Factories and small warehouses move totes of parts between stores, benches and packing all day, and people walk most of that way pushing carts. They need a self-driving delivery robot with four open shelves: a worker loads it from either side, taps a destination on a touch screen, and it drives there among people, by itself, through aisles, doors and ramps laid out for hand carts. It charges itself at a dock between jobs. Some sites carry taller goods and want to refit the same robot with three shelves.

It works indoors on dry, hard floors. It must see obstacles ahead and stop for them, and a stop button must be within reach at either end. If power fails on a ramp, it must hold. One technician must be able to change the battery without dismantling the shelves. It is a middle-priced product: cost matters, but so do downtime and looks.

| Need | Target or limit |
|---|---|
| Volume | 600 a year |
| Payload | 25 kg a shelf, 100 kg in all |
| Goods | totes 400 x 300 x 150 mm; 230 mm high with three shelves |
| Overall size | at most 850 long, 550 wide, 1350 mm high |
| Turning on the spot | within a 950 mm circle |
| Empty mass | at most 70 kg |
| Speed, loaded, level | at least 1 m/s |
| Ramps and sills, loaded | 5 degrees; 12 mm |
| Emergency stop from full speed | within 1 m, also down the ramp |
| Push on the screen, parked and empty | 60 N without lifting a wheel |
| Obstacle view ahead | at least 180 degrees |
| Running time; recharge | 8 h; at most 6 h |
| Protection | IP20 |

# The design

The turning circle settles the layout first. With the drive wheels at one end of a body about 750 long, the far end sweeps a radius near 680, a circle of about 1.36 m. With the drive axle under the middle and castors at the four corners, the furthest point is the lower corner of the screen, about 410 from the centre: 820 across. So I take two driven wheels amidships, steered by their difference in speed.

**Keeping the driven wheels on the floor**

Six wheels on a rigid frame don't work here. The castors stand 286 ahead of and behind the axle. At the foot of a 5 degree ramp the front ones are 25 mm up, and the drive wheels hang 12.5 mm in the air. Sprung drive wheels would reach down, but their force doesn't follow the load. Starting up the ramp loaded takes about 250 N, or 420 N of wheel load at a friction of 0.6. Springs set for that carry more than two thirds of the empty robot's 608 N, which leaves little on the castors that keep it upright.

I use a rocker on each side, with the drive wheel at its nose and the rear castor at its tail. The body rests on the two pivots and the front castors, so the wheels' share follows the load. A pivot 135 behind the axle takes 286/421 of a centred load and gives 151/286 of that to the drive wheel: 36 %, or about 38 % with the motors' own weight. That is 300 N a wheel when loaded.

Further forward would give more grip, and the shelves' end stops would allow it, since they keep every tote's centre within 60 of the middle. But the push on the screen keeps the pivot back: 60 N at 1.06 m above it takes 64 of the 80 N m that hold the empty nose down. The foot of the ramp rocks the rocker 3.4 degrees and a 12 mm sill 3.3, so rubber buffers end its travel at 5. A coil-over damper behind each pivot presses with 100 N and calms the pitching.

The rocker is a 6061-T6 bar, 35 wide, milled. At the pivot it is 31 high with a 16 mm pin through it; with the load against the rear end stops a drive wheel carries 340 N, and three times that at 135 mm gives 138 N m and 28 MPa. The pivot block stands outboard of the rocker, 14 inside the wheel's middle and 18 outside the castor's, so their twisting moments nearly cancel.

**Drive and brakes**

Loaded, the robot weighs 162 kg. On the ramp it needs 139 N against gravity and about 32 N for rolling; at a radius of 82.5 that is 7 N m a wheel, and 10.4 while it gains 0.5 m/s². A bought 6.5 inch hub servo gives 8 rated and 20 peak, at 139 rpm, or 1.2 m/s. It has no gearbox, and bearings, encoder and seal come with it. A geared motor with a separate wheel would need room inboard, where battery and boards go.

Each hub has a spring-applied brake of 12 N m. Two give 291 N: 0.40 m to stop on the level and 0.77 m down the ramp, plus some 0.07 m while they drop. Holding there takes 5.7 N m each, so the robot also stays put if power fails. The stop buttons drop motor relay and brakes directly, without software. A guarded button lifts the brakes for pushing by hand, and while pressed it stops the robot from driving.

A 65 mm castor meeting a 12 mm sill needs a push of 1.2 times its load. A 60 mm wheel fixed 7 above the floor ahead of the castors meets only 5 mm of that sill and needs 0.66; it leaves the castor up to 8 mm to climb, which needs 0.87. One sits at the nose and one on each rocker.

**The rack**

Workers load from both sides, so the uprights go at the ends. Four corner posts would also leave the sides open, but they need something across the front for screen and cameras, and a way for every lead. One wide aluminium extrusion at each end, 192 x 35, carries shelves, leads and lights. At 600 robots a year, two columns each, the die is worth having.

The shelves are 3 mm aluminium, cut and bent. With 245 N in one tote turned crosswise, on the middle 300 of a 590 span, the 12.5 lips see about 80 MPa and the middle sags 3.7 mm; a flat sheet would sag over 12. Two end stops, angles of the same sheet 20 high, are screwed to each shelf's floor 420 apart, so that no tote lies far off the middle. The pitch of 185 leaves 166 between a shelf's floor and the brackets above. Two spare rows of holes in each column take a middle shelf for the three-shelf layout, with 258 clear. Shims at each end let a shelf drop in freely and then bolt up tight.

Load runs from the columns into a 6 mm deck plate, down four posts to the middle plate, and through side rails to the pivot blocks and posts. The base plate is 5 mm steel: it takes threads directly, and its weight lies low.

**Seeing out, and the shells**

The lidar looks through a 23 mm slit between skirt and deck. The nearest posts stand behind it, 17 degrees back from square, so it sees 205 degrees. The leads to the rack rise in the shadow of one of those posts. Two depth cameras on the front column, one level and one pitched 56 degrees down, cover what the lidar's plane misses straight ahead.

Skirts and deck cover are vacuum-formed ABS, since injection tools for shells of this size are hard to recover at 600 a year. The smaller head, camera pod and rear cap need bosses and recesses, so they are moulded. Sheet parts are laser cut and bent, which needs no tooling of their own.

**Putting it together and opening it again**

Rockers are built aside and bolted to the base plate, then electrics, rails, dampers and middle plate go on, then deck, skirts, columns, shelves with their end stops from the bottom up, and the head. Each column plugs into the deck as it is set down. Each end skirt plugs into the chassis as it slides home, so no lead ties it. For the battery, four screws from below free the rear skirt; the pack slides out once its retainer and plugs are off. Motor leads have a free loop for the rocker's travel and are clipped to the wheel boxes.

**Against the brief**

- Goods: met; 166 mm clear for totes of 150, and 258 for 230.
- Payload: met by the shelf, where 25 kg gives 80 MPa against a yield of about 160 for 5052-H32. Not shown for the column joints, deck plate and middle plate, which need a sum with all 100 kg in a hard stop.
- Size: met; 760 long, about 480 wide with the key in, 1200 high.
- Turning circle: met, about 820 mm.
- Mass: 62.5 kg estimated. The scanners, larger pack and covers asked for below have 7.5 kg to share; to be weighed with them.
- Speed: met, 1.2 m/s. The controller holds reversing to 0.3 m/s, because a hard stop backwards unloads the nose.
- Ramp: met; 7 N m of 8 rated, with peak torque to accelerate. Without end stops, four full totes turned crosswise could lie 144 back, and I estimate that the nose lifts from about 120 when the robot speeds up the ramp. The stops, 420 apart, keep such a tote within (420 - 300)/2 = 60.
- Sill: missed from a crawl; with a run-up, to be tested. The nose carries about 500 N, so the first threshold wheel needs 330 N. The tyres hold 360 N at rest, but with the pivots 112 above the floor such a pull takes 330 x 112/286 = 130 N of load off them. That leaves a hold of about 280 N, so from a crawl it stalls there. The front castors then have 8 mm left to climb and need about 435 N. The drive wheels must climb the edge too, which alone takes a friction of 0.61. That is partly the price of pivots set well aft. Sills have to be taken at about 0.6 m/s, after backing off if the robot was stopped at one: loaded it then has 29 J, and lifting all of it by 12 mm takes 19, but what the blows cost it and the goods must be tested. If that is too much, would the buyer accept wedges at sills?
- Emergency stop: from 1.2 m/s about 0.85 m down the ramp while the tyres grip, to be tested. Four full totes turned crosswise against the front end stops still lie 60 forward and take load off the drive wheels, which may then slide and need more than 1 m. So the controller holds the robot to 0.8 m/s down ramps. A stop within 1 m, 0.05 of it while the brakes drop, then takes 139 + 162 x 0.8²/(2 x 0.95) = 194 N of the brakes' 291; whether the tyres always hold that is to be tested. Buttons are within reach at both ends, about 1.15 m up on the back of the head and 0.99 m up on the rear column.
- Screen push: I estimate that 80 N m hold the empty nose down; at the top of the glass, 1.06 m above the pivots, that is 75 N. Met on paper, to be tested.
- View: met, 205 degrees. Stopping safely for people: missed. Lidar, cameras and computer carry no safety rating, so only the buttons and brakes are hard-wired protection. Among people a safety-rated scanner has to stop the robot too, by a hard-wired circuit that lets it go again once the way is clear, as the buttons' own waits for the resume button; its cost and room are to be worked out. The robot also backs onto its dock and away from sills, so it needs such a scanner at the rear too.
- Running time: missed once the pack ages. 25.6 V x 25 Ah is 640 Wh, exactly 8 h at a mean 80 W. Nothing is left for ageing; to be tested. It needs a larger pack, sized by that test and the cells' ageing, at some cost in mass, and a bigger bay: the strap has only 10 mm free above it and 3 at each side.
- Recharge: met, 3.8 h. At 5 A, 25 Ah would take 5 h with the key off, but computers, sensors, screen and lights left on at the dock draw about 38 W, or 1.4 A of that, and would make it about 7 h. So dock, fuse and diodes carry 8 A: 25/(8 - 1.4) = 3.8 h, with time left for a larger pack.
- IP20: missed. The openings round the rear castors are wider than a finger, though less than 30 V lies behind them. Each needs an inner cover that keeps every gap under 12.5 mm as the rocker moves. Its shape is to be worked out: the castor rises by up to 13 mm, and the battery slides out only 5.5 above the base plate. The 23 mm slit also lets a finger in to the rack's sockets and leads, which need covers that leave the lidar's view free.
- Battery change: met, with the screws reached from beneath.
- Volume: the processes suit 600 a year. Cost: not costed; parts, tools and assembly have to be priced.

**Open points**

- Not yet in the model that follows: the safety-rated scanners with their circuit, the larger pack with its bay, and the inner covers at the rear castors and behind the slit.
- Holding up its release: all of them, the strength sum for the rack's joints and plates, the costing, and the test of stopping down the ramp. For the sill, the run-up test decides whether wedges are needed, and then the buyer's answer.

design.py (build123d, millimetres) builds the pieces and their assembly, and ends with product, the parts list, where each made piece names the folder of its shop programs. Part 1 of 4:

FILE: design.py
"""Four-tray factory delivery robot. Its front faces -y and its left side +x; the origin is on the floor under the drive axle."""
import math

from build123d import *


UP = (Align.CENTER, Align.CENTER, Align.MIN)
DOWN = (Align.CENTER, Align.CENTER, Align.MAX)
FLIP = Rot(180, 0, 0)
SIDES = (1, -1)
CLEAR = {3: 3.4, 4: 4.5, 5: 5.5, 6: 6.6, 8: 9, 12: 12.5}
PITCH = {3: 0.5, 4: 0.7, 5: 0.8, 6: 1, 8: 1.25, 12: 1.75}


def pair(x, y):
    return [(x, y), (-x, y)]


def four(x, y, about=(0, 0)):
    return [(about[0] + sx * x, about[1] + sy * y) for sy in (-1, 1) for sx in SIDES]


def tan(degrees):
    return math.tan(math.radians(degrees))


# Skirt
SKIRT_W, SKIRT_L, SKIRT_R = 454, 732, 97
SKIRT_Z, SKIRT_H, SKIRT_WALL_H, SKIRT_DRAFT = 80, 145, 113, 2
SKIRT_STEP, SKIRT_LEDGE, SKIRT_SHOULDER, SKIRT_RIM = 5, 3, 36, 42
COVER_T = 2.5
SEAM_Y, SEAM_GAP = 94, 0.8
STRIP_W, STRIP_H, STRIP_T, STRIP_Z = 20, 96, 1, 138
SONAR_X, SONAR_Z, SONAR_D = 14, 176, 14
BUTTON_Z, BUTTON_D = 125, 12
BAR_L, BAR_W, BAR_T, BAR_PEG_X, BAR_ZS = 66, 10, 3, 22, (108, 142)
SLEEVE_D, TERMINAL_T = 5, 0.8  # brass sleeves carry the clamp and the current of the charging contacts through the rear skirt
KEY_Y, KEY_Z, KEY_D = 195, 121, 16
BLOCK_W, BLOCK_L, BLOCK_H, BLOCK_HOLE = 20, 16, 20, 9
BLOCK_END_X, BLOCK_CORNER_Y, BLOCK_SIDE_Y = 80, 135, 65
GLUE = 0.05

# Chassis
BASE_T, BASE_INSET = 5, 4
BASE_TOP = SKIRT_Z + BASE_T
MID_Z, MID_T, MID_INSET = 218, 4, 39
MID_TOP = MID_Z + MID_T
LINER_T = 3
POST_D, POST_YS = 20, (-250, 210)
RAIL_W, RAIL_H, RAIL_L, RAIL_END_Y = 20, 30, 524, 250  # the side rails take the rack's load to the rockers' pivots
RAIL_Z = MID_Z - RAIL_H
DECK_POST_AT = four(130, 240)
HARNESS_XY, GROMMET_D, GROMMET_BORE = (98, -250), 30, 24  # the harness rises where a deck post shades the lidar anyway

# Drive and suspension. Each side has a rocker, the wheel carrier, with the drive wheel at its nose and the rear castor at its tail.
# A coil-over damper behind its pivot props the body on that tail, against rearing
TYRE_D, TYRE_W, WHEEL_X = 165, 50, 175  # 6.5 inch hub servo
AXLE_Z = TYRE_D / 2
TYRE_RIBS, HUB_SPOKES, HUB_SCREW_R = 48, 5, 50
SHAFT_D, SHAFT_FLATS, SHAFT_SHOULDER, SHAFT_END, BRAKE_D = 16, 14, 39, 76, 94  # hub servo shaft, from the tyre's middle, and its brake
CARRIER_W, CARRIER_H = 35, 45
CARRIER_X = WHEEL_X - SHAFT_SHOULDER - CARRIER_W / 2
CAP_L, CAP_H, CLAMP_GAP, CLAMP_AT = 48, 22, 0.5, four(9.5, 14)
TAIL_Y, TAIL_L, LUG_THREAD, LUG_CORE = 248, 40, 19, 23
TAIL_AT = four(9.5, 12, (0, TAIL_Y))
PIVOT_Y, PIVOT_Z, BELLY, ROCK = 135, 112, 15, 5
PIN_D, PIN_PRESS, PIVOT_PLAY = 16, 0.03, 0.2  # carrier and block are faced to 0.1 and the pin to 0.05, so 0.15 of end float is always left
BUSH_D, BUSH_L, BUSH_FLANGE, BUSH_T = 18, 12, 24, 1
PIVOT_W, PIVOT_L, PIVOT_H = 48, 30, RAIL_Z - BASE_TOP
PIVOT_SCREW_AT, PIVOT_THREAD, PIVOT_CORE = pair(9, 0), 12.5, 14.5
DOWEL_AT, DOWEL_D, DOWEL_L, DOWEL_FIT = pair(18, 0), 5, 12, 0.02  # tight in the block and free in the plate, they set the wheel's toe
PIN_L = CARRIER_W + PIVOT_W + 2 * (BUSH_T + PIVOT_PLAY)
RAIL_X = CARRIER_X + CARRIER_W / 2 + PIVOT_PLAY + BUSH_T + PIVOT_W / 2
POST_AT = [at for y in POST_YS for at in pair(RAIL_X, y)]
RAIL_SCREW_AT, RAIL_END_AT = POST_AT + pair(RAIL_X, PIVOT_Y), pair(RAIL_X, RAIL_END_Y)
BUFFER_D, BUFFER_T = 20, 6
BUFFER_AT = four(CARRIER_X, (PIVOT_Z - BELLY / math.cos(math.radians(ROCK)) - BASE_TOP - BUFFER_T) / tan(ROCK) - BUFFER_D / 2, (0, PIVOT_Y))
DAMPER_X, DAMPER_Y = (CARRIER_X + CARRIER_W / 2 + RAIL_X - RAIL_W / 2) / 2, PIVOT_Y + 50
DAMPER_L, DAMPER_STROKE, DAMPER_D, DAMPER_ROD = 92, 16, 16, 6  # between its eyes at half stroke; the rocker takes 4.4 each way
EYE_D, EYE_W, EYE_SLEEVE, EYE_SLEEVE_L, EYE_THREAD = 16, 14, 10, 15, 16
COIL_D, COIL_WIRE, COIL_L, COIL_SEAT, COIL_SEAT_T = 23, 2.5, 48, 26, 3  # 60 long when free, it presses with 100 N
COIL_Z = (DAMPER_L - COIL_L) / 2
BOX_X, BOX_W, BOX_H, BOX_T, BOX_FRONT, BOX_REAR, BOX_FOOT = 96, 122, 101, 2, -92, 87, 18  # wheel boxes
BOX_AT, BOX_CLIP_Z, LEAD_WAY = [(-11, -78), (-11, -26), (105, BOX_FRONT - 11)], 65, 20

# Castors and threshold wheels
CASTOR_X, CASTOR_Y = 143, 286
CASTOR_AT = four(CASTOR_X, CASTOR_Y)
CASTOR_YAW = (12, 55, 0, 0)
CASTOR_D, CASTOR_W, CASTOR_TREAD, CASTOR_TRAIL = 65, 54, 13, 22
CASTOR_STEM, CASTOR_SEAT, CASTOR_ROOM = 25, 18, 116  # M12; a rear castor rolls and swivels free with the buffer squeezed and the carrier on the base plate
SILL_D, SILL_W, SILL_Y, SILL_GAP, SILL_SLEEVE = 60, 22, -325, 7, 26
SILL_Z = SILL_GAP + SILL_D / 2
REAR_SILL_XY = (60, 275)  # a threshold wheel on each rocker meets a sill before the rear castor
CHEEK_T, CHEEK_FOOT, CHEEK_L, CHEEK_HOLE = 3, 28, 44, (18, 12)

# Supply, computers and lidar
VOLTS, BATTERY, BATTERY_Y = 25.6, (158, 230, 112), 129
CRADLE_T, CRADLE_LIFT, CRADLE_W, CRADLE_LIP, CRADLE_AT = 1.5, 4, 196, 20, four(91, 38)
BATTERY_Z = BASE_TOP + CRADLE_LIFT + CRADLE_T
STRAP_Y, STRAP_W = 143, 100
PAD, PAD_T, PAD_FREE, FILM_T = (130, 70), 4, 6, 0.25
RETAINER_W, RETAINER_H, RETAINER_FOOT, RETAINER_T, RETAINER_AT = 28, 30, 38, 2, [(0, 15), (0, 28)]
RETAINER_Y = BATTERY_Y + BATTERY[1] / 2
CLIP, WIRE_CLIP, CLIP_W, CLIP_T, CLIP_GAP = (7, 11.5), (4, 10), 10, 1.2, 0.2  # P-clips: the cable, and from its axis to the screw
SIDE_CLIP_YS, SIDE_CLIP_Z, WIRE_CLIP_XS = (230, 80, -70), 210, (72, 102)
DRIVER, DRIVER_Y, DRIVER_AT = (150, 97, 31), -57, four(69, 40)
DRIVER_PLUGS, MOTOR_PLUG = {"supply": (36, -34), "bus": (-24, -34), "halt": (6, -34)}, (67, 19)
COMPUTER, COMPUTER_XY, COMPUTER_AT = (130, 110, 48), (-100, -170), four(72, 40)
COMPUTER_PLUGS = {"supply": (48, 38), "control": (54, -38), "lidar": (38, -38), "camera": (22, -38), "floor": (6, -38), "head": (-14, -38),
                  "left aerial": (-36, -38), "right aerial": (-50, -38)}
PLUG_H, BOX_FLANGE = 8, 3
BOARD_T, BOARD_R, STANDOFF_H = 1.6, 3, 8
BOARD_Z = BASE_TOP + STANDOFF_H
POWER, POWER_XY, POWER_AT = (140, 124), (95, -174), four(65, 57) + [(-1, -15)]
POWER_PLUGS = {"battery": (48, 46), "driver": (-48, 46), "dock": (62, 18), "key": (62, -28), "front stop": (62, -10), "rear stop": (48, -3), "brakes": (-63, 12), "halt": (-63, 26),
               "resume": (-63, -4), "computer": (-62, -26), "head": (-45, -55), "control": (23, -13)}
CONTROL, CONTROL_XY, CONTROL_AT = (100, 70), (0, -275), four(45, 30)
CONTROL_PLUGS = {"power": (23, 29), "bus": (0, 29), "battery": (-11, 29), "computer": (-24, 29), "left sonar": (27, -28), "right sonar": (-27, -28), "lights": (-44, 0)}
LIDAR_Y, LIDAR_Z, LIDAR_D, LIDAR_H, LIDAR_AT = -280, 204, 60, 41, four(17, 17)
HANGER_T, HANGER_W, HANGER_L, HANGER_FLOOR, HANGER_AT = 2, 60, 116, 76, four(50, 20)
AERIAL_X, AERIAL_Z = 85, 178

# Deck
DECK_W, DECK_L, DECK_R, DECK_Z, DECK_DRAFT, DECK_EDGE = 406, 682, 85, 248, 3, 4
DECK_PLATE_Z, DECK_PLATE_T, DECK_PLATE_INSET = 273, 6, 7
DECK_SEAT = DECK_PLATE_Z + DECK_PLATE_T
DECK_SCREW_AT = four(174, 266)
FOOT_W, FOOT_IN, FOOT_OUT, FOOT_T = 248, 24, 36, 4
FOOT_AT = pair(112, 23) + pair(92, -14)

# Drawer connectors. Each mast plugs into the deck as it is set down, and each end skirt into the chassis as it slides home
DRAWER_NOSE, DRAWER_BODY, DRAWER_FLANGE, DRAWER_AT = (30, 9, 13.5), (36, 13), (56, 14, 2.5), pair(24, 0)
DRAWER_PLUG_H, DRAWER_SOCKET_H, DRAWER_GAP = 12, 18, DECK_PLATE_T + FOOT_T
MAST_Y = 14
MAST_AT = [(x, MAST_Y) for x, y in DRAWER_AT]
LOOM_X, LOOM_Z, LOOM_CLIP_Y, SADDLE, SADDLE_SLOT = 110, 130, 250, (60, 15, 16), (38, 11)
LOOM_Y = SKIRT_L / 2 - (LOOM_Z - SKIRT_Z) * tan(SKIRT_DRAFT) - COVER_T - GLUE - SADDLE[2] - DRAWER_FLANGE[2] - DRAWER_GAP
STAND_W, STAND_H, STAND_FOOT, STAND_T, STAND_AT = 30, 76, 28, 3, pair(8, 19)
STAND_TAP_ZS = [LOOM_Z - BASE_TOP + x for x, y in DRAWER_AT]
STANDS = [Rot(0, 0, turn) * Pos(LOOM_X, LOOM_Y, BASE_TOP) for turn in (180, 0)]

# Columns, in their own frame: y runs outward from the face that carries the trays
COLUMN_W, COLUMN_D, COLUMN_EDGE, COLUMN_FLAT, COLUMN_Y, COLUMN_TOP = 192, 35, 27, 132, 298, 1021
COLUMN_Z = DECK_SEAT + FOOT_T
COLUMN_H = COLUMN_TOP - COLUMN_Z
COLUMN_T, PAD_X, PAD_W, PAD_D = 2.5, 53, 24, 5
PORT_AT, PORT_CORE, PORT_BOSS, PORT_DEPTH = pair(80, 13) + pair(34, 27), 4.2, 9.6, 20
LIGHT_Y, LIGHT_W = 13, 10
GROOVE_W, GROOVE_D, GROOVE_LIP = 13, 9, 2
LED_X, LED_Z, LED_L, LED_COUNT = COLUMN_W / 2 - GROOVE_D, 27, 700, 22
DIFFUSER_L = COLUMN_H - 1.5  # a dab of silicone holds its foot, and it grows upward when warm
LED_WAY_Z, LED_WAY_D, LED_WAY_L = LED_Z + 3, 7.2, 57  # from the groove into the middle cell
REAR_STOP_Z, RELEASE_Z = 990, 945  # second stop button and brake release, on the rear column's outer face
TOP_CAP_H, TOP_CAP_CROWN, TOP_CAP_T = 12, 11, 2
TOP_CAP_AT, TOP_CAP_SEAT = PORT_AT[:2], 11.5

# Trays
TRAY_W, TRAY_T, TRAY_Z, TRAY_PITCH, TRAYS = 474, 3, 306, 185, 4
TRAY_LIP, TRAY_LIP_L = 12.5, 472
FLANGE_L, FLANGE_FLAT, FLANGE_H, FLANGE_END = 332, 200, 21, 11
TRAY_ZS = [TRAY_Z + k * TRAY_PITCH for k in range(TRAYS)]
SPARE_Z = TRAY_Z + 1.5 * TRAY_PITCH
TRAY_SCREW_XS = [s * (PAD_X + d) for s in SIDES for d in (-5.5, 5.5)]
TRAY_SCREW_Z, FLOOR_SCREW_AT = 11, pair(28, -15)
SHIM_L, SHIM_H, SHIM_T = 132, 18, 1  # a tray goes in free by this much at each end; its shims are picked from 0.6 to 1.2
BRACKET_L, BRACKET_D, BRACKET_H = 140, 20, 16
TRAY_STOP_Y, TRAY_STOP_L, TRAY_STOP_H, TRAY_STOP_FOOT = 210, 240, 20, 20  # they keep the centre of a tote turned crosswise within 60 of the middle
TRAY_STOP_AT, TRAY_STOP_SCREW_AT = pair(90, 13), four(90, TRAY_STOP_Y + 13)

# Head, in its own frame: z points out of the screen
HEAD_Y, HEAD_Z, HEAD_TILT = -351, 1119, 27
HEAD_W, HEAD_H, HEAD_R, HEAD_D, BEZEL_D, HEAD_EDGE = 280, 180, 22, 48, 40, 3.5
HEAD_T, DRAFT = 2.5, 1
SCREEN_W, SCREEN_H = 224, 127  # 10.1 inch panel, 1024 x 600: its active area is 222.7 x 125.3
PANEL_W, PANEL_H, PANEL_T = 235, 143, 6  # 10.1 inch panel, 5 thick, with its 1.5 foam gasket squeezed to 1
MIC_PITCH, MIC_Y, LAMP_AT = 35, 77, (-120, 63)
SHELL_AT, SHELL_BOSS_Z = four(126, 74), -14
CLAMP_PLATE, CLAMP_PLATE_AT = (264, 84, 1.5), four(126, 34)
SCREEN_BOARD, SCREEN_BOARD_AT, SCREEN_BOARD_LIFT = (110, 70), four(50, 30), 6
SCREEN_BOARD_Z = -HEAD_T - PANEL_T - SCREEN_BOARD_LIFT
NECK_TOP, NECK_REAR = 48, 4
NECK_BRACKET_W, NECK_BRACKET_T, NECK_TAB_Z, NECK_TAB_W, NECK_TAB_YS = 180, 2, -37.5, 22, (-58, 12)
NECK_AT = four(104, 27, (0, -23))
WAY_L, WAY_W, WAY_Y, TIE_X = 44, 22, 19, 27  # the leads pass here, and hang on a cable tie at each side
STOP_Y, STOP_D = 68, 16
SPEAKER_AT, SIDE_BUTTON_AT = (116, 32), (-12, -22)
SERVICE_Y, SERVICE_FLAP = 24, (14, 30, 1.2)  # the service socket, from the screen button
HEAD = Pos(0, HEAD_Y, HEAD_Z) * Rot(90 - HEAD_TILT, 0, 0)

# Camera pod, in its own frame: z points forward from the column's face
POD_Z, POD_ROOT, POD_FACE, POD_R, POD_D, POD_RISE, POD_TILT = 975, (124, 86), (106, 58), 10, 47, 13.5, 12
POD_T, POD_AT, POD_ACCESS = 2.5, pair(45, -22), 7
WINDOW, WINDOW_R, PANE_T = (90, 44), 7, 1.5
HOOD, HOOD_FLOOR, HOOD_D, LENS_X, LENS_D = (70, 33), (40, 22), 9, 5, 4
SLOT, SLOT_Z = (64, 13), 36
CAMERA, CAMERA_AT, CAMERA_WAY, CAMERA_WAY_Y = (80, 24, 20), pair(22, POD_RISE), 25, 5.5
FLOOR_CAMERA, FLOOR_AT, FLOOR_PITCH = (56, 14, 10), pair(21, 0), 56  # it sees from 27 to 85 degrees down, the upper camera to 29
MOUNT_T, MOUNT_H, MOUNT_TOP, MOUNT_L, MOUNT_YS = 1.5, 12, 62, 102, (-15, 28)
TAB_Y, TAB_W, TAB_L, TAB_SEAT = -20, 54, 27, 18.5
ON_TAB = Pos(0, TAB_Y, MOUNT_H - MOUNT_T / 2) * Rot(FLOOR_PITCH, 0, 0) * Pos(0, TAB_SEAT, MOUNT_T / 2)
POD = Pos(0, -COLUMN_Y - COLUMN_D, POD_Z) * Rot(90, 0, 0)
POD_FRONT = Pos(0, POD_RISE, POD_D) * Rot(-POD_TILT, 0, 0)


def on_skirt(turn, along, z):
    """A place on the skirt's outside (turn 0 front, 90 left, 180 rear): its z points out of the wall."""
    half = SKIRT_W / 2 if turn % 180 else SKIRT_L / 2
    return Rot(0, 0, turn) * Pos(along, (z - SKIRT_Z) * tan(SKIRT_DRAFT) - half, z) * Rot(90 - SKIRT_DRAFT, 0, 0)


def at_column(end):
    """The frame of the front (-1) or rear (1) column, on the floor."""
    return Pos(0, end * COLUMN_Y) * Rot(0, 0, 0 if end > 0 else 180)


def on_columns(points):
    return [(end * x, end * (COLUMN_Y + y)) for end in (-1, 1) for x, y in points]


def moved(points, x, y):
    return [(x + a, y + b) for a, b in points]


def placed(points, z, turn=Location()):
    return [Pos(x, y, z) * turn for x, y in points]


def in_head(y, z):
    """A point of the robot's middle plane as the head's (y, z)."""
    p = (HEAD.inverse() * Pos(0, y, z)).position
    return p.Y, p.Z


BLOCK_INSIDE = COVER_T + BASE_T * tan(SKIRT_DRAFT) + GLUE
BLOCK_PLACES = [Rot(0, 0, turn) * Pos(along, BLOCK_INSIDE + BLOCK_HOLE - (SKIRT_W if turn % 180 else SKIRT_L) / 2, BASE_TOP) for turn, along in (
    (0, BLOCK_END_X), (0, -BLOCK_END_X), (90, -BLOCK_CORNER_Y), (270, BLOCK_CORNER_Y),
    (180, BLOCK_END_X), (180, -BLOCK_END_X), (90, BLOCK_CORNER_Y), (270, -BLOCK_CORNER_Y),
    (90, BLOCK_SIDE_Y), (90, -BLOCK_SIDE_Y), (270, BLOCK_SIDE_Y), (270, -BLOCK_SIDE_Y))]
CHEEK_AT = four(SILL_SLEEVE / 2 + CHEEK_HOLE[0], CHEEK_HOLE[1])
BOX_SCREW_AT, STRAP_SCREW_AT = moved(DRIVER_AT, 0, DRIVER_Y) + moved(COMPUTER_AT, *COMPUTER_XY), moved(CRADLE_AT, 0, STRAP_Y)
RETAINER_SCREW_AT = moved(RETAINER_AT, 0, RETAINER_Y)
WHEEL_BOX_SCREW_AT = [(s * (BOX_X + x), y) for s in SIDES for x, y in BOX_AT]
PIVOT_SCREWS, PIVOT_DOWELS = [[at for x, y in pair(RAIL_X, PIVOT_Y) for at in moved(points, x, y)] for points in (PIVOT_SCREW_AT, DOWEL_AT)]
CLIP_PLACES = [*[Pos(s * BOX_X, DRIVER_Y, BASE_TOP + BOX_CLIP_Z) * Rot(0, -90 * s, 0) * Rot(0, 0, 90) for s in SIDES],
               *[Pos(RAIL_X + RAIL_W / 2, y, SIDE_CLIP_Z) * Rot(0, 90, 0) for y in SIDE_CLIP_YS]]
WIRE_CLIP_PLACES = [Pos(x, 0, DECK_PLATE_Z) * FLIP for x in WIRE_CLIP_XS]
CLIP_SCREWS = [at * Pos(reach, 0) for places, (d, reach) in ((CLIP_PLACES, CLIP), (WIRE_CLIP_PLACES, WIRE_CLIP)) for at in places]
RAIL_CLIP_AT = [(RAIL_W / 2, y, SIDE_CLIP_Z - CLIP[1] - RAIL_Z) for y in SIDE_CLIP_YS]
RAIL_DAMPER_AT = (RAIL_W / 2, DAMPER_Y, PIVOT_Z + DAMPER_L - RAIL_Z)
STAND_SCREW_AT = [tuple((stand * Pos(at)).position)[:2] for stand in STANDS for at in STAND_AT]
HANGER_SCREW_AT = moved(HANGER_AT, 0, LIDAR_Y)
BASE_TAPS = {3: moved(POWER_AT, *POWER_XY) + moved(CONTROL_AT, *CONTROL_XY), 4: BOX_SCREW_AT + RETAINER_SCREW_AT + WHEEL_BOX_SCREW_AT + STAND_SCREW_AT,
             5: STRAP_SCREW_AT + moved(CHEEK_AT, 0, SILL_Y)}
CASTOR_PLATE_TAPS = {5: moved(CHEEK_AT, *REAR_SILL_XY)}
MID_TAPS = {4: HANGER_SCREW_AT}
DECK_TAPS = {3: on_columns(MAST_AT), 4: DECK_SCREW_AT + [(x + WIRE_CLIP[1], 0) for x in WIRE_CLIP_XS], 5: on_columns(FOOT_AT)}


def holes(points, d):
    with Locations(*points):
        Circle(d / 2, mode=Mode.SUBTRACT)


def plan(inset):
    """The skirt's outline, set in by inset."""
    RectangleRounded(SKIRT_W - 2 * inset, SKIRT_L - 2 * inset, SKIRT_R - inset)


def bent(points, t):
    """The section of a bent sheet from the corners of its middle line; inside radii of one thickness."""
    with BuildSketch() as section:
        with BuildLine():
            FilletPolyline(*points, radius=1.5 * t)
        trace(line_width=t)
    return section.sketch


def turned(points, rounds=()):
    """A solid of revolution about z from (r, z) corners; rounds: (corner, radius)."""
    with BuildPart() as part:
        with BuildSketch(Plane.XZ) as half:
            Polygon(*points, align=None)
            for k, radius in rounds:
                fillet(half.vertices().sort_by_distance((*points[k], 0))[0], radius)
        revolve(axis=Axis.Z)
    return part.part


def ring(inner, outer, z0, z1):
    return turned([(inner / 2, z0), (outer / 2, z0), (outer / 2, z1), (inner / 2, z1)])


# ---------------------------------------------------------------- chassis
def castor_plate_outline():
    """The left plate, in the robot's frame."""
    inner, front = REAR_SILL_XY[0] - SILL_SLEEVE / 2 - CHEEK_FOOT, REAR_SILL_XY[1] - CHEEK_L / 2
    left, right, nose = CARRIER_X - CARRIER_W / 2, CARRIER_X + CARRIER_W / 2, TAIL_Y - TAIL_L / 2
    outer, rear = CASTOR_X + CASTOR_SEAT, CASTOR_Y + CASTOR_SEAT
    with BuildSketch() as outline:
        Polygon((inner, front), (left, front), (left, nose), (right, nose), (outer, CASTOR_Y - CASTOR_SEAT), (outer, rear), (inner, rear), align=None)
        fillet(outline.vertices(), 6)
    return outline.sketch


def rocker_openings():
    """What the left rocker needs of the base plate: tyre, brake, clamp and motor lead; tail, castor plate and the castor's swing."""
    with BuildSketch() as openings:
        add(castor_plate_outline())
        offset(amount=4.5)
        with Locations((CARRIER_X, TAIL_Y)):
            RectangleRounded(CARRIER_W + 9, TAIL_L + 14, 4)
        with Locations((CASTOR_X, CASTOR_Y)):
            Circle(CASTOR_ROOM / 2)
        for x, size in ((WHEEL_X, (TYRE_W + 8, TYRE_D + 11)), (WHEEL_X - SHAFT_SHOULDER + 10, (30, BRAKE_D + 12)),
                        (CARRIER_X, (CARRIER_W + 7, CAP_L + 13)), (WHEEL_X - SHAFT_END - 7, (44, LEAD_WAY - 2))):
            with Locations((x, 0)):
                RectangleRounded(*size, 5)
    return openings.sketch


def make_base_plate():
    with BuildPart() as plate:
        with BuildSketch():
            plan(BASE_INSET)
            openings = rocker_openings()
            add([openings, Rot(0, 180, 0) * openings], mode=Mode.SUBTRACT)
            holes(CASTOR_AT[:2], CLEAR[12])
            holes(POST_AT, CLEAR[8])
            holes(PIVOT_SCREWS, CLEAR[6])
            holes(PIVOT_DOWELS, DOWEL_D + DOWEL_FIT)
            holes([(p.position.X, p.position.Y) for p in BLOCK_PLACES], CLEAR[4])
            for d, points in BASE_TAPS.items():
                holes(points, d)
            with Locations((0, BATTERY_Y)):  # air inlet under the battery
                with GridLocations(24, 0, 6, 1):
                    SlotOverall(150, 8, rotation=90, mode=Mode.SUBTRACT)
        extrude(amount=BASE_T)
    return plate.part


def make_middle_plate():
    with BuildPart() as plate:
        with BuildSketch():
            plan(MID_INSET)
            holes(RAIL_SCREW_AT + RAIL_END_AT, CLEAR[8])
            holes(DECK_POST_AT, CLEAR[6])
            holes([(0, LIDAR_Y)], LIDAR_D + 4)
            holes([HARNESS_XY], GROMMET_D)
            holes(MID_TAPS[4], 4)
            with GridLocations(0, 176, 1, 2):
                RectangleRounded(170, 124, 20, mode=Mode.SUBTRACT)
        extrude(amount=MID_T)
    return plate.part


def make_slit_liner():
    with BuildPart() as liner:
        with BuildSketch():
            plan(SKIRT_RIM + 0.5)
            holes(RAIL_SCREW_AT + RAIL_END_AT, 16)
            holes(MID_TAPS[4], 5)
            holes(DECK_POST_AT, POST_D + 1)
            holes([(0, LIDAR_Y)], LIDAR_D + 4)
            holes([HARNESS_XY], GROMMET_D + 7)
        extrude(amount=LINER_T)
    return liner.part


def post_depth(thread):
    """Thread and core hole depth in a post's end."""
    return 2.5 * thread, 2.5 * thread + 4


def post(d, length, thread):
    tapped, drilled = post_depth(thread)
    core = (thread - PITCH[thread]) / 2
    end = [(0, drilled + core * tan(31)), (core, drilled), (core, tapped), (thread / 2, tapped), (thread / 2, 0), (d / 2 - 0.5, 0), (d / 2, 0.5)]
    return turned(end + [(r, length - z) for r, z in reversed(end)])


def make_chassis_post():
    return post(POST_D, PIVOT_H, 8)


def make_deck_post():
    return post(POST_D, DECK_PLATE_Z - MID_TOP, 6)


def make_side_rail():
    with BuildPart() as rail:
        Box(RAIL_W, RAIL_L, RAIL_H, align=UP)
        with Locations(*[(0, y, RAIL_H) for y in (*POST_YS, PIVOT_Y)]):
            Hole(CLEAR[8] / 2)
        with Locations((0, RAIL_END_Y, RAIL_H)):
            CounterBoreHole(3.4, 4, post_depth(8)[0])
        with Locations(*[Pos(at) * Rot(0, 90, 0) for at in RAIL_CLIP_AT]):
            CounterBoreHole(1.65, 2, RAIL_W / 2)
        with Locations(Pos(RAIL_DAMPER_AT) * Rot(0, 90, 0)):
            Hole(3)
    return rail.part


def make_pivot_pin():
    return post(PIN_D, PIN_L, 8)


def make_pivot_block():
    """Origin in the middle of its foot. It is as high as the posts, and carries the side rail."""
    with BuildPart() as block:
        Box(PIVOT_W, PIVOT_L, PIVOT_H, align=UP)
        with Locations(Pos(0, 0, PIVOT_Z - BASE_TOP) * Rot(0, 90, 0)):
            Hole(BUSH_D / 2)
        chamfer(block.edges().filter_by(GeomType.CIRCLE), 0.5)
        with Locations((0, 0, PIVOT_H)):
            CounterBoreHole(3.4, 4, *post_depth(8))
        with Locations(*placed(PIVOT_SCREW_AT, 0, FLIP)):
            CounterBoreHole(2.5, 3, PIVOT_THREAD, PIVOT_CORE)
        with Locations(*placed(DOWEL_AT, 0, FLIP)):
            CounterBoreHole(2.4, (DOWEL_D - DOWEL_FIT) / 2, DOWEL_L - BASE_T + 2, DOWEL_L - BASE_T + 4)
    return block.part


def make_buffer():
    with BuildPart() as buffer:
        Cylinder(BUFFER_D / 2, BUFFER_T, align=UP)
    return buffer.part


def make_carrier():
    """Origin on the motor shaft's axis. The groove takes the shaft by its flat; the belly rocks over the base plate."""
    nose, belly, tail, top = CAP_L / 2, PIVOT_Z - BELLY - AXLE_Z, BASE_TOP - AXLE_Z, CLAMP_GAP + CARRIER_H
    lug, end = TAIL_Y - TAIL_L / 2, TAIL_Y + TAIL_L / 2
    with BuildPart() as carrier:
        with BuildSketch(Plane.YZ):
            Polygon((-nose, CLAMP_GAP), (nose, CLAMP_GAP), (nose, belly), (lug, belly), (lug, tail), (end, tail), (end, top), (-nose, top), align=None)
            Rectangle(SHAFT_D + 0.1, SHAFT_FLATS, mode=Mode.SUBTRACT)
            holes([(PIVOT_Y, PIVOT_Z - AXLE_Z)], PIN_D - PIN_PRESS)
        extrude(amount=CARRIER_W / 2, both=True)
        chamfer(carrier.edges().filter_by(GeomType.CIRCLE), 0.5)
        with Locations(*placed(CLAMP_AT, CLAMP_GAP, FLIP), *placed(TAIL_AT, tail, FLIP)):
            CounterBoreHole(2.5, 3, LUG_THREAD, LUG_CORE)
        with Locations(*[Pos(s * CARRIER_W / 2, DAMPER_Y, PIVOT_Z - AXLE_Z) * Rot(0, 90 * s, 0) for s in SIDES]):  # the damper goes on either side
            CounterBoreHole(2.5, 3, EYE_THREAD)
    return carrier.part


def make_clamp_cap():
    with BuildPart() as cap:
        with Locations((0, 0, -CLAMP_GAP)):
            Box(CARRIER_W, CAP_L, CAP_H, align=DOWN)
        Box(CARRIER_W, SHAFT_D + 0.1, SHAFT_FLATS, mode=Mode.SUBTRACT)
        with Locations(*CLAMP_AT):
            Cylinder(CLEAR[6] / 2, 2 * CAP_H, align=DOWN, mode=Mode.SUBTRACT)
    return cap.part


def make_castor_plate():
    """It lies level with the base plate, so that the rear castors and cheeks are the same as the front ones. Turned over, it is the right one."""
    with BuildPart() as plate:
        with BuildSketch():
            add(castor_plate_outline())
            holes([(CASTOR_X, CASTOR_Y)], CLEAR[12])
            holes(moved(TAIL_AT, CARRIER_X, 0), CLEAR[6])
            holes(CASTOR_PLATE_TAPS[5], 5)
        extrude(amount=BASE_T)
    return plate.part


def make_left_wheel_box():
    """Keeps what the tyre throws from the electrics; the side skirt is its outer wall. Origin at the foot of the inner wall."""
    t, roof, corner = BOX_T, BOX_H - BOX_T / 2, 3 * BOX_T
    over_carrier = AXLE_Z + CARRIER_H + 9 - BASE_TOP
    with BuildPart() as box:
        across = bent([(BOX_FRONT - BOX_FOOT, t / 2), (BOX_FRONT, t / 2), (BOX_FRONT, roof), (BOX_REAR, roof), (BOX_REAR, over_carrier)], t)
        extrude(Plane.YZ.offset(corner) * across, amount=BOX_W - corner, dir=(1, 0, 0))
        along = bent([(-BOX_FOOT, t / 2), (t / 2, t / 2), (t / 2, roof), (corner, roof)], t)
        extrude(Plane.XZ.offset(-BOX_FRONT - corner) * along, amount=BOX_REAR - BOX_FRONT - 2 * corner, dir=(0, 1, 0))
        with Locations((corner / 2, BOX_FRONT, BOX_H / 2)):  # an ear of the front wall covers the corner
            Box(corner, t, BOX_H - 2 * corner)
        with BuildSketch(Plane.YZ):  # the motor lead passes under the inner wall
            with Locations((-LEAD_WAY / 2 - 3, 0)):
                Rectangle(BOX_REAR + LEAD_WAY, 2 * corner, align=(Align.MIN, Align.CENTER))
                SlotOverall(2 * LEAD_WAY + 12, LEAD_WAY + 6, rotation=90, align=(Align.CENTER, Align.MAX))
            with Locations((DRIVER_Y + CLIP[1], BOX_CLIP_Z)):
                Circle(2.7)  # clinch nut M4
        extrude(amount=BOX_FOOT, both=True, mode=Mode.SUBTRACT)
        with Locations(*BOX_AT):
            Cylinder(CLEAR[4] / 2, t, align=UP, mode=Mode.SUBTRACT)
    return box.part


def make_right_wheel_box():
    return mirror(make_left_wheel_box(), Plane.YZ)


def make_wheel_cheek():
    """One side of a threshold wheel's fork. Origin on the wheel's axis, on the cheek's inner face."""
    top, t = SKIRT_Z - SILL_Z, CHEEK_T
    with BuildPart() as cheek:
        extrude(Plane.XZ * bent([(t / 2, -10), (t / 2, top - t / 2), (CHEEK_FOOT, top - t / 2)], t), amount=CHEEK_L / 2, both=True)
        with BuildSketch(Plane.YZ) as side:
            Polygon((-CHEEK_L / 2, top), (-CHEEK_L / 2, top - 13), (-9, top - 18), (-8, -10), (8, -10), (CHEEK_L / 2, top - 13), (CHEEK_L / 2, top), align=None)
            fillet(side.vertices().filter_by_position(Axis.Y, -11, top - 17), 7)
            holes([(0, 0)], CLEAR[6])
        extrude(amount=CHEEK_FOOT, mode=Mode.INTERSECT)
        with Locations(*[(CHEEK_HOLE[0], s * CHEEK_HOLE[1], top) for s in SIDES]):
            Cylinder(CLEAR[5] / 2, t, align=DOWN, mode=Mode.SUBTRACT)
    return cheek.part


def make_battery_cradle():
    """Open at the rear, where the pack slides out. Origin under the strap."""
    t, front = CRADLE_T, BATTERY_Y - BATTERY[1] / 2 - STRAP_Y
    with BuildPart() as cradle:
        extrude(Plane.YZ * bent([(front - t / 2, CRADLE_LIP), (front - t / 2, t / 2), (front + BATTERY[1] - 3, t / 2)], t), amount=BATTERY[0] / 2, both=True)
        with BuildSketch():
            RectangleRounded(CRADLE_W, STRAP_W, 4)
        extrude(amount=t)
        with Locations(*CRADLE_AT):
            Cylinder(CLEAR[5] / 2, t, align=UP, mode=Mode.SUBTRACT)
    return cradle.part


def make_battery_strap():
    t, half, top = CRADLE_T, BATTERY[0] / 2 + 2, BATTERY[2] + FILM_T + PAD_T + CRADLE_T / 2
    with BuildPart() as strap:
        extrude(Plane.XZ * bent([(-CRADLE_W / 2, t / 2), (-half, t / 2), (-half, top), (half, top), (half, t / 2), (CRADLE_W / 2, t / 2)], t), amount=STRAP_W / 2, both=True)
        with Locations(*CRADLE_AT):
            Cylinder(CLEAR[5] / 2, t, align=UP, mode=Mode.SUBTRACT)
    return strap.part


def make_battery_retainer():
    """Origin where it meets the pack's rear face. Its slots take up the pack's tolerance."""
    t = RETAINER_T
    with BuildPart() as retainer:
        extrude(Plane.YZ * bent([(t / 2, RETAINER_H), (t / 2, t / 2), (RETAINER_FOOT, t / 2)], t), amount=RETAINER_W / 2, both=True)
        with BuildSketch():
            with Locations(*RETAINER_AT):
                SlotCenterToCenter(4, CLEAR[4], rotation=90)
        extrude(amount=t, mode=Mode.SUBTRACT)
    return retainer.part


def pad(thickness):
    with BuildPart() as sheet:
        with BuildSketch():
            RectangleRounded(*PAD, 5)
        extrude(amount=thickness)
    return sheet.part


def make_battery_pad():
    """Soft polyurethane foam, drawn free; the strap squeezes it by a third, with about 45 N."""
    return pad(PAD_FREE)


def make_pad_film():
    """The pack slides in and out under this facing of the pad."""
    return pad(FILM_T)


def make_lidar_hanger():
    t, half, top = HANGER_T, HANGER_FLOOR / 2, MID_Z - LIDAR_Z + HANGER_T / 2
    with BuildPart() as hanger:
        extrude(Plane.XZ * bent([(-HANGER_L / 2, top), (-half, top), (-half, t / 2), (half, t / 2), (half, top), (HANGER_L / 2, top)], t), amount=HANGER_W / 2, both=True)
        with BuildSketch() as drilled:
            with Locations(*HANGER_AT):
                Circle(CLEAR[4] / 2)
            with Locations(*LIDAR_AT):
                Circle(CLEAR[3] / 2)
        extrude(amount=top + t, mode=Mode.SUBTRACT)
    return hanger.part


def board(size, points):
    with BuildPart() as bare:
        with BuildSketch():
            RectangleRounded(*size, BOARD_R)
            holes(points, 3.2)
        extrude(amount=BOARD_T)
    return bare.part


def make_power_board():
    return board(POWER, POWER_AT)


def make_control_board():
    return board(CONTROL, CONTROL_AT)


# ---------------------------------------------------------------- skirts
def skirt_section(inset):
    """What the skirt encloses, in section: x = 0 at its lower outer edge, negative inward."""
    lean = SKIRT_WALL_H * tan(SKIRT_DRAFT)
    corners = [(-lean, SKIRT_WALL_H), (-lean - SKIRT_STEP, SKIRT_WALL_H + SKIRT_STEP), (-lean - SKIRT_STEP - SKIRT_LEDGE, SKIRT_WALL_H + SKIRT_STEP + 0.5), (-SKIRT_SHOULDER, SKIRT_H)]
    with BuildSketch() as section:
        Polygon((-80, SKIRT_H), (-80, -30), (30 * tan(SKIRT_DRAFT), -30), *corners, align=None)
        for corner, radius in zip(corners, (4, 3.5, 1.5, 10)):
            fillet(section.vertices().sort_by_distance((*corner, 0))[0], radius)
        if inset:
            offset(amount=-inset)
    return section.sketch


def skirt_wall():
    with BuildSketch() as wall:
        add(skirt_section(0))
        add(skirt_section(COVER_T), mode=Mode.SUBTRACT)
        Rectangle(SKIRT_RIM, SKIRT_H, align=(Align.MAX, Align.MIN), mode=Mode.INTERSECT)
    return wall.sketch


def end_skirt(drilled):
    """Built as it stands at the front. drilled: (turn, along, z, d)."""
    x, y, seam = SKIRT_W / 2, SKIRT_L / 2, SEAM_Y + SEAM_GAP / 2
    with BuildPart() as skirt:
        with BuildLine() as path:
            FilletPolyline((x, -seam), (x, -y), (-x, -y), (-x, -seam), radius=SKIRT_R)
        sweep(Pos(x, -seam) * (Plane.XZ * skirt_wall()), path.line)
        for turn, along, z, d in drilled:
            with Locations(Pos(0, 0, -SKIRT_Z) * on_skirt(turn, along, z)):
                Cylinder(d / 2, 4 * COVER_T, mode=Mode.SUBTRACT)
    return skirt.part


BAR_PEGS = [(0, s * BAR_PEG_X, z) for z in BAR_ZS for s in SIDES]
FRONT_SKIRT_HOLES = [(*at, CLEAR[3]) for at in BAR_PEGS] + [(0, s * SONAR_X, SONAR_Z, SONAR_D) for s in SIDES] + [(0, 0, BUTTON_Z, BUTTON_D + 0.2)]
REAR_SKIRT_HOLES = [(*at, SLEEVE_D + 0.2) for at in BAR_PEGS] + [(270, KEY_Y, KEY_Z, KEY_D + 0.5)]


def make_front_skirt():
    return end_skirt(FRONT_SKIRT_HOLES)


def make_rear_skirt():
    return end_skirt(REAR_SKIRT_HOLES)


def make_side_skirt():
    with BuildPart() as skirt:
        extrude(Pos(SKIRT_W / 2, 0) * (Plane.XZ * skirt_wall()), amount=SEAM_Y - SEAM_GAP / 2, both=True)
    return skirt.part


def make_skirt_block():
    """Glued inside a skirt by its sloping end, which faces -y. Origin under its insert."""
    with BuildPart() as block:
        with BuildSketch(Plane.YZ):
            Polygon((-BLOCK_HOLE, 0), (BLOCK_L - BLOCK_HOLE, 0), (BLOCK_L - BLOCK_HOLE, BLOCK_H), (BLOCK_H * tan(SKIRT_DRAFT) - BLOCK_HOLE, BLOCK_H), align=None)
        extrude(amount=BLOCK_W / 2, both=True)
        Cylinder(2.5, BLOCK_H, align=UP, mode=Mode.SUBTRACT)
    return block.part


def make_plug_saddle():
    """Glued inside an end skirt by its sloping back, with x upward. Origin on the seat of the plug's flange."""
    half, lean = SADDLE[0] / 2, SADDLE[0] / 2 * tan(SKIRT_DRAFT)
    with BuildPart() as saddle:
        with BuildSketch(Plane.XZ):
            Polygon((-half, 0), (half, 0), (half, SADDLE[2] - lean), (-half, SADDLE[2] + lean), align=None)
            Rectangle(*SADDLE_SLOT, align=(Align.CENTER, Align.MIN), mode=Mode.SUBTRACT)
        extrude(amount=SADDLE[1] / 2, both=True)
        with Locations(*placed(DRAWER_AT, 0, FLIP)):
            Hole(2)
    return saddle.part


def make_socket_stand(drilled=True):
    """Origin on the base plate, under the face that takes the socket's flange; its foot points to the skirt."""
    t = STAND_T
    with BuildPart() as stand:
        extrude(Plane.YZ * bent([(t / 2, STAND_H), (t / 2, t / 2), (STAND_FOOT, t / 2)], t), amount=STAND_W / 2, both=True)
        with BuildSketch(Plane.XZ):
            with Locations((0, LOOM_Z - BASE_TOP)):
                RectangleRounded(DRAWER_BODY[1] + 2, DRAWER_BODY[0] + 2, 2)
            if drilled:
                with Locations(*[(0, z) for z in STAND_TAP_ZS]):
                    Circle(1.5)
        extrude(amount=-t, mode=Mode.SUBTRACT)
        with Locations(*STAND_AT):
            Cylinder(CLEAR[4] / 2, t, align=UP, mode=Mode.SUBTRACT)
    return stand.part


def make_seam_strip():
    with BuildPart() as strip:
        with BuildSketch():
            SlotOverall(STRIP_H, STRIP_W, rotation=90)
        extrude(amount=STRIP_T)
    return strip.part


def make_front_bar():
    with BuildPart() as bar:
        with BuildSketch():
            SlotOverall(BAR_L, BAR_W)
        extrude(amount=BAR_T, taper=5)
        fillet(bar.edges().group_by(Axis.Z)[-1], 2)
        with Locations(*pair(BAR_PEG_X, 0)):
            Cylinder(1.6, COVER_T, align=DOWN)
    return bar.part


def make_charging_contact():
    with BuildPart() as contact:
        with BuildSketch():
            SlotOverall(BAR_L, BAR_W)
        extrude(amount=BAR_T)
        with Locations(*[(x, y, BAR_T) for x, y in pair(BAR_PEG_X, 0)]):
            CounterSinkHole(CLEAR[3] / 2, 1.12 * 3, counter_sink_angle=90)
    return contact.part


# ---------------------------------------------------------------- deck
def deck_body(inset, below=0):
    with BuildPart() as body:
        with BuildSketch(Plane.XY.offset(-below)):
            grow = below * tan(DECK_DRAFT) - inset
            RectangleRounded(DECK_W + 2 * grow, DECK_L + 2 * grow, DECK_R + grow)
        extrude(amount=DECK_SEAT + COVER_T - DECK_Z - inset + below, taper=DECK_DRAFT)
        fillet(body.edges().group_by(Axis.Z)[-1], DECK_EDGE - inset)
    return body.part


FOOT_WINDOW = (FOOT_W + 1, FOOT_IN + FOOT_OUT + 1, 6.5)
FOOT_WINDOW_AT = on_columns([(0, (FOOT_OUT - FOOT_IN) / 2)])


def make_deck_cover():
    with BuildPart() as cover:
        add(deck_body(0))
        add(deck_body(COVER_T, 1), mode=Mode.SUBTRACT)
        with BuildSketch(Plane.XY.offset(DECK_SEAT - DECK_Z - 1)):
            with Locations(*FOOT_WINDOW_AT):
                RectangleRounded(*FOOT_WINDOW)
            with Locations(*DECK_SCREW_AT):
                Circle(2.5)
        extrude(amount=2 * COVER_T, mode=Mode.SUBTRACT)
    return cover.part


def make_deck_plate():
    with BuildPart() as plate:
        with BuildSketch():
            RectangleRounded(DECK_W - 2 * DECK_PLATE_INSET, DECK_L - 2 * DECK_PLATE_INSET + 1, DECK_R - DECK_PLATE_INSET)
            with GridLocations(0, 190, 1, 2):
                RectangleRounded(270, 150, 30, mode=Mode.SUBTRACT)
            with Locations(*on_columns([(0, MAST_Y)])):
                RectangleRounded(DRAWER_BODY[0] + 2, DRAWER_BODY[1] + 2, 2, mode=Mode.SUBTRACT)
            holes(on_columns(PORT_AT), 10)  # room for the heads under the feet
            for d, points in DECK_TAPS.items():
                holes(points, d)
        extrude(amount=DECK_PLATE_T)
        with Locations(*[(x, y, DECK_PLATE_T) for x, y in DECK_POST_AT]):
            CounterSinkHole(CLEAR[6] / 2, 1.12 * 6, counter_sink_angle=90)
    return plate.part


# ---------------------------------------------------------------- columns and trays
def make_column_foot():
    with BuildPart() as foot:
        with BuildSketch():
            with Locations((0, (FOOT_OUT - FOOT_IN) / 2)):
                RectangleRounded(FOOT_W, FOOT_IN + FOOT_OUT, 6)
            with Locations((0, MAST_Y)):
                RectangleRounded(DRAWER_NOSE[0] + 2, DRAWER_NOSE[1] + 2, 2, mode=Mode.SUBTRACT)
            holes(FOOT_AT + PORT_AT, CLEAR[5])
            holes(MAST_AT, 3)
        extrude(amount=FOOT_T)
    return foot.part


def column_outline(inset=0):
    x, flat = COLUMN_W / 2, COLUMN_FLAT / 2
    with BuildSketch() as outline:
        with BuildLine():
            Polyline((-x, COLUMN_EDGE), (-x, 0), (x, 0), (x, COLUMN_EDGE))
            Line((-flat, COLUMN_D), (flat, COLUMN_D))
            for s in SIDES:
                TangentArc((s * flat, COLUMN_D), (s * x, COLUMN_EDGE), tangent=(s, 0))
        make_face()
        fillet(outline.vertices().filter_by_position(Axis.Y, -1, COLUMN_EDGE + 1), 3.5)
        if inset:
            offset(amount=-inset)
    return outline.sketch


def column_section():
    """Three cells, four screw ports, two thick pads for the tray screws and a light groove in each edge."""
    with BuildSketch() as cells:
        add(column_outline(COLUMN_T))
        Rectangle(2 * (LED_X - COLUMN_T), 3 * COLUMN_D, mode=Mode.INTERSECT)
        with Locations(*pair(PORT_AT[2][0], 0)):
            Rectangle(COLUMN_T, 3 * COLUMN_D, mode=Mode.SUBTRACT)
        with Locations(*pair(PAD_X, 0)):
            RectangleRounded(PAD_W, 2 * PAD_D, 1, mode=Mode.SUBTRACT)
        with Locations(*pair(PORT_AT[0][0] + PORT_BOSS / 2, LIGHT_Y)):
            SlotCenterToCenter(PORT_BOSS, PORT_BOSS, mode=Mode.SUBTRACT)
        with Locations(*pair(PORT_AT[2][0], PORT_AT[2][1] + PORT_BOSS / 2)):
            SlotCenterToCenter(PORT_BOSS, PORT_BOSS, rotation=90, mode=Mode.SUBTRACT)
    with BuildSketch() as section:
        add(column_outline())
        add(cells.sketch, mode=Mode.SUBTRACT)
        with Locations(*pair(LED_X + (GROOVE_D - GROOVE_LIP) / 2, LIGHT_Y)):
            RectangleRounded(GROOVE_D - GROOVE_LIP, GROOVE_W, 0.5, mode=Mode.SUBTRACT)
        with Locations(*pair(COLUMN_W / 2, LIGHT_Y)):
            Rectangle(GROOVE_D, LIGHT_W + 0.8, mode=Mode.SUBTRACT)
        holes(PORT_AT, PORT_CORE)
    return section.sketch


COLUMN_TAPS = [(x, z + dz - COLUMN_Z) for z in TRAY_ZS + [SPARE_Z] for dz in (TRAY_SCREW_Z, -BRACKET_H / 2) for x in TRAY_SCREW_XS]
POD_SCREW_AT = moved(POD_AT, 0, POD_Z - COLUMN_Z)
FACE_HOLES = {True: [(POD_Z + CAMERA_WAY_Y - COLUMN_Z, CAMERA_WAY)], False: [(REAR_STOP_Z - COLUMN_Z, STOP_D + 0.5), (RELEASE_Z - COLUMN_Z, STOP_D + 0.5)]}

def column(front):
    with BuildPart() as bar:
        extrude(column_section(), amount=COLUMN_H)
        with BuildSketch(Plane.XZ):
            with Locations(*COLUMN_TAPS):
                Circle(2)
        extrude(amount=-PAD_D, mode=Mode.SUBTRACT)
        for z, ports in ((0, PORT_AT), (COLUMN_H - PORT_DEPTH, PORT_AT if front else TOP_CAP_AT)):
            with Locations(*[(x, y, z) for x, y in ports]):
                Cylinder(2.5, PORT_DEPTH, align=UP, mode=Mode.SUBTRACT)
        if front:
            with BuildSketch(Plane.XZ):
                with Locations(*POD_SCREW_AT):
                    Circle(CLEAR[3] / 2)
            extrude(amount=-COLUMN_D, mode=Mode.SUBTRACT)
            with BuildSketch(Plane.XZ):  # the pod's screws and their key pass through here
                with Locations(*POD_SCREW_AT):
                    Circle(POD_ACCESS / 2)
            extrude(amount=-PAD_D, mode=Mode.SUBTRACT)
        for z, d in FACE_HOLES[front]:
            with Locations(Pos(0, COLUMN_D, z) * Rot(90, 0, 0)):
                Cylinder(d / 2, COLUMN_T, align=UP, mode=Mode.SUBTRACT)
        with Locations(*[Pos(s * LED_X, LIGHT_Y, LED_WAY_Z) * Rot(0, 90 * s, 0) for s in SIDES]):
            Cylinder(LED_WAY_D / 2, LED_WAY_L, align=DOWN, mode=Mode.SUBTRACT)
    return bar.part


def make_front_column():
    return column(True)


def make_rear_column():
    return column(False)


def diffuser_section():
    """x runs outward from the groove's floor."""
    back, legs, face = GROOVE_D - GROOVE_LIP - 0.3, GROOVE_W / 2 - 0.4, LIGHT_W / 2
    half = [(GROOVE_D - 1.4, face - 1.2), (back - 1.2, face - 1.2), (back - 1.2, face), (0.4, face), (0.4, legs), (back, legs), (back, face), (GROOVE_D - 0.2, face)]
    with BuildSketch() as section:
        Polygon(*[(x, -y) for x, y in half], *reversed(half), align=None)
        fillet(section.vertices().group_by(Axis.X)[-1], 1)
    return section.sketch


def make_diffuser():
    with BuildPart() as diffuser:
        extrude(diffuser_section(), amount=DIFFUSER_L, dir=(0, 0, 1))
    return diffuser.part


def top_cap_body(inset):
    half = COLUMN_W / 2
    radius = (half**2 + TOP_CAP_CROWN**2) / (2 * TOP_CAP_CROWN)
    with BuildPart() as body:
        for z in (0, TOP_CAP_H + TOP_CAP_CROWN + 1):
            add(Pos(0, 0, z) * column_outline(inset + z * tan(DRAFT)).face())
        loft(ruled=True)
        with Locations(Pos(0, 0, TOP_CAP_H + TOP_CAP_CROWN - radius) * Rot(90, 0, 0) * Rot(0, 0, -90)):
            Cylinder(radius - inset, 4 * COLUMN_D, mode=Mode.INTERSECT)
        if not inset:
            fillet(body.faces().filter_by(GeomType.CYLINDER).sort_by(SortBy.AREA)[-1].edges(), 2)
    return body.part


def top_cap_recess():
    return turned([(0, TOP_CAP_SEAT), (5.1, TOP_CAP_SEAT), (5.4, TOP_CAP_SEAT + 10), (0, TOP_CAP_SEAT + 10)])


def make_rear_cap():
    """Two tubes stand on the column's screw ports; the screws' heads lie flush."""
    floor, top = TOP_CAP_SEAT - TOP_CAP_T, TOP_CAP_H + TOP_CAP_CROWN
    with BuildPart() as cap:
        add(top_cap_body(0))
        add(top_cap_body(TOP_CAP_T), mode=Mode.SUBTRACT)
        with Locations(*TOP_CAP_AT):
            add(turned([(0, 0), (4.6, 0), (4.8, floor), (7, floor), (7.3, top), (0, top)]))
            add(top_cap_recess(), mode=Mode.SUBTRACT)
            Cone(CLEAR[5] / 2 + 0.15, CLEAR[5] / 2, TOP_CAP_SEAT, align=UP, mode=Mode.SUBTRACT)
        add(top_cap_body(0), mode=Mode.INTERSECT)
    return cap.part


def make_tray(drilled=True):
    """Origin in the middle of the underside."""
    t, x, y = TRAY_T, TRAY_W / 2, COLUMN_Y - SHIM_T
    with BuildPart() as tray:
        with BuildSketch():
            RectangleRounded(TRAY_W - 4 * t, 2 * y - 4 * t, y - 2 * t - TRAY_LIP_L / 2)
            with Locations(*on_columns(FLOOR_SCREW_AT)):
                SlotCenterToCenter(1.5, CLEAR[3], rotation=90, mode=Mode.SUBTRACT)
            holes(TRAY_STOP_SCREW_AT, 3)
        extrude(amount=t)
        for s in SIDES:
            extrude(Plane.XZ * bent([(s * (x - 3 * t), t / 2), (s * (x - t / 2), t / 2), (s * (x - t / 2), TRAY_LIP)], t), amount=TRAY_LIP_L / 2, both=True)
        with BuildPart(mode=Mode.PRIVATE) as flange:
            extrude(Plane.YZ * bent([(y - 3 * t, t / 2), (y - t / 2, t / 2), (y - t / 2, FLANGE_H)], t), amount=FLANGE_L / 2, both=True)
            with BuildSketch(Plane.XZ) as face:
                half = [(FLANGE_L / 2, 0), (FLANGE_L / 2, FLANGE_END), (FLANGE_FLAT / 2 + 20, FLANGE_H - 1), (FLANGE_FLAT / 2, FLANGE_H)]
                Polygon(*half, *[(-a, b) for a, b in reversed(half)], align=None)
                fillet(face.vertices().group_by(Axis.Y)[2], 100)
                fillet(face.vertices().group_by(Axis.Y)[1], 3)
                if drilled:
                    holes([(a, TRAY_SCREW_Z) for a in TRAY_SCREW_XS], CLEAR[4])
            extrude(amount=-y, mode=Mode.INTERSECT)
        with PolarLocations(0, 2):
            add(flange.part)
    return tray.part


def make_tray_shim():
    """It drops in between a tray's flange and the column, and stands on the bracket with its holes in line."""
    with BuildPart() as shim:
        with BuildSketch():
            RectangleRounded(SHIM_L, SHIM_H, 2, align=(Align.CENTER, Align.MIN))
            holes([(x, TRAY_SCREW_Z) for x in TRAY_SCREW_XS], 5)
        extrude(amount=SHIM_T)
    return shim.part


def make_tray_stop():
    """Origin on the tray's floor, under the face that meets the tote; its foot points to the column."""
    t = TRAY_T
    with BuildPart() as stop:
        extrude(Plane.YZ * bent([(t / 2, TRAY_STOP_H), (t / 2, t / 2), (TRAY_STOP_FOOT, t / 2)], t), amount=TRAY_STOP_L / 2, both=True)
        fillet(stop.edges().filter_by(Axis.Y).group_by(Axis.Z)[-1], 5)
        with Locations(*TRAY_STOP_AT):
            Cylinder(CLEAR[3] / 2, t, align=UP, mode=Mode.SUBTRACT)
    return stop.part


def make_tray_bracket():
    """Origin where its top meets the column."""
    with BuildPart() as bracket:
        Box(BRACKET_L, BRACKET_D, BRACKET_H, align=(Align.CENTER, Align.MAX, Align.MAX))
        with BuildSketch(Plane.XZ):
            with Locations(*[(x, -BRACKET_H / 2) for x in TRAY_SCREW_XS]):
                Circle(CLEAR[4] / 2)
        extrude(amount=BRACKET_D, mode=Mode.SUBTRACT)
        with Locations(*FLOOR_SCREW_AT):
            Cylinder(1.5, 9, align=DOWN, mode=Mode.SUBTRACT)
            Cylinder(1.25, BRACKET_H, align=DOWN, mode=Mode.SUBTRACT)
    return bracket.part


# ---------------------------------------------------------------- head
def head_shell(depth, inset):
    """The body of the bezel (depth > 0) or the back (depth < 0), from their seam."""
    with BuildPart() as body:
        with BuildSketch(Plane.XY.offset(-BEZEL_D)):
            RectangleRounded(HEAD_W - 2 * inset, HEAD_H - 2 * inset, HEAD_R - inset)
        extrude(amount=abs(depth) - inset, dir=(0, 0, math.copysign(1, depth)), taper=DRAFT)
        fillet(body.edges().group_by(Axis.Z)[-1 if depth > 0 else 0], HEAD_EDGE - inset)
    return body.part


def bezel_body():
    return head_shell(BEZEL_D, 0)


def boss(points, z0, z1, d, hole, seat=6):
    """Drafted bosses from their root z0 to their tip z1, cored to the root; only the insert's seat is straight."""
    high = abs(z1 - z0)
    with Locations(*[Pos(x, y, z1) * Rot(180 * (z1 > z0), 0, 0) for x, y in points]):
        Cone(d / 2, d / 2 + high * tan(DRAFT), high + 0.5, align=UP)
        Cone(hole / 2, hole / 2 - high * tan(DRAFT), high, align=UP, mode=Mode.SUBTRACT)
        Cylinder(hole / 2, min(seat, high), align=UP, mode=Mode.SUBTRACT)


def make_head_bezel(drilled=True):
    with BuildPart() as bezel:
        add(bezel_body())
        add(head_shell(BEZEL_D, HEAD_T), mode=Mode.SUBTRACT)
        boss(SHELL_AT, -HEAD_T, SHELL_BOSS_Z, 7.5, 4)
        boss(CLAMP_PLATE_AT, -HEAD_T, -HEAD_T - PANEL_T, 7.5, 4)
        with BuildSketch():
            RectangleRounded(SCREEN_W, SCREEN_H, 1)
            with Locations((0, MIC_Y)):
                with GridLocations(MIC_PITCH, 0, 4, 1):
                    Circle(1.25)
            with Locations(LAMP_AT):
                Circle(1.25)
        extrude(amount=-HEAD_T, mode=Mode.SUBTRACT)
        if drilled:
            with Locations(SIDE_BUTTON, SERVICE_SOCKET):
                Cylinder(BUTTON_D / 2 + 0.1, 4 * HEAD_T, mode=Mode.SUBTRACT)
    return bezel.part


SIDE_BUTTON = Pos((BEZEL_D + SIDE_BUTTON_AT[1]) * tan(DRAFT) - HEAD_W / 2, *SIDE_BUTTON_AT) * Rot(0, DRAFT - 90, 0)
SERVICE_SOCKET = SIDE_BUTTON * Pos(0, SERVICE_Y)


def neck_body(inset):
    """The wedge between the head's back and the column's top."""
    heel, toe = Vector(in_head(NECK_REAR - COLUMN_Y, COLUMN_TOP)), Vector(in_head(-COLUMN_Y - 50, COLUMN_TOP))
    top = Vector(NECK_TOP, -HEAD_D)
    lift = Vector(0, inset * (top - heel).length / (top - heel).X)
    heel = Axis(heel, toe - heel).intersect(Axis(top + lift, heel - top)) if inset else heel
    top = top + lift + (top + lift - heel).normalized() * 3
    with BuildPart() as neck:
        with BuildSketch(Plane.YZ):
            Polygon(heel, top, (top.X, 1 - BEZEL_D), (toe.X, 1 - BEZEL_D), toe, align=None)
        extrude(amount=COLUMN_W, both=True)
        with BuildSketch(Plane.XZ):
            half = COLUMN_W / 2 - inset
            Polygon((-half, -100), (half, -100), (half + 100 * tan(DRAFT), 0), (-half - 100 * tan(DRAFT), 0), align=None)
        extrude(amount=HEAD_H, both=True, mode=Mode.INTERSECT)
        fillet([e for e in neck.edges().filter_by(GeomType.LINE) if e.length > 100 and abs(e.center().X) > 50 and e.center().Z < -HEAD_D], HEAD_EDGE - inset)
        split(bisect_by=Plane.XY.offset(-HEAD_D + (HEAD_T + 0.5 if inset else 1)), keep=Keep.BOTTOM)
    return neck.part


def back_body():
    return head_shell(BEZEL_D - HEAD_D, 0) + neck_body(0)


def well():
    """The room of one screw well in the head's back."""
    return turned([(0, -HEAD_D), (3.9, -HEAD_D), (3.4, SHELL_BOSS_Z - 2), (0, SHELL_BOSS_Z - 2)])
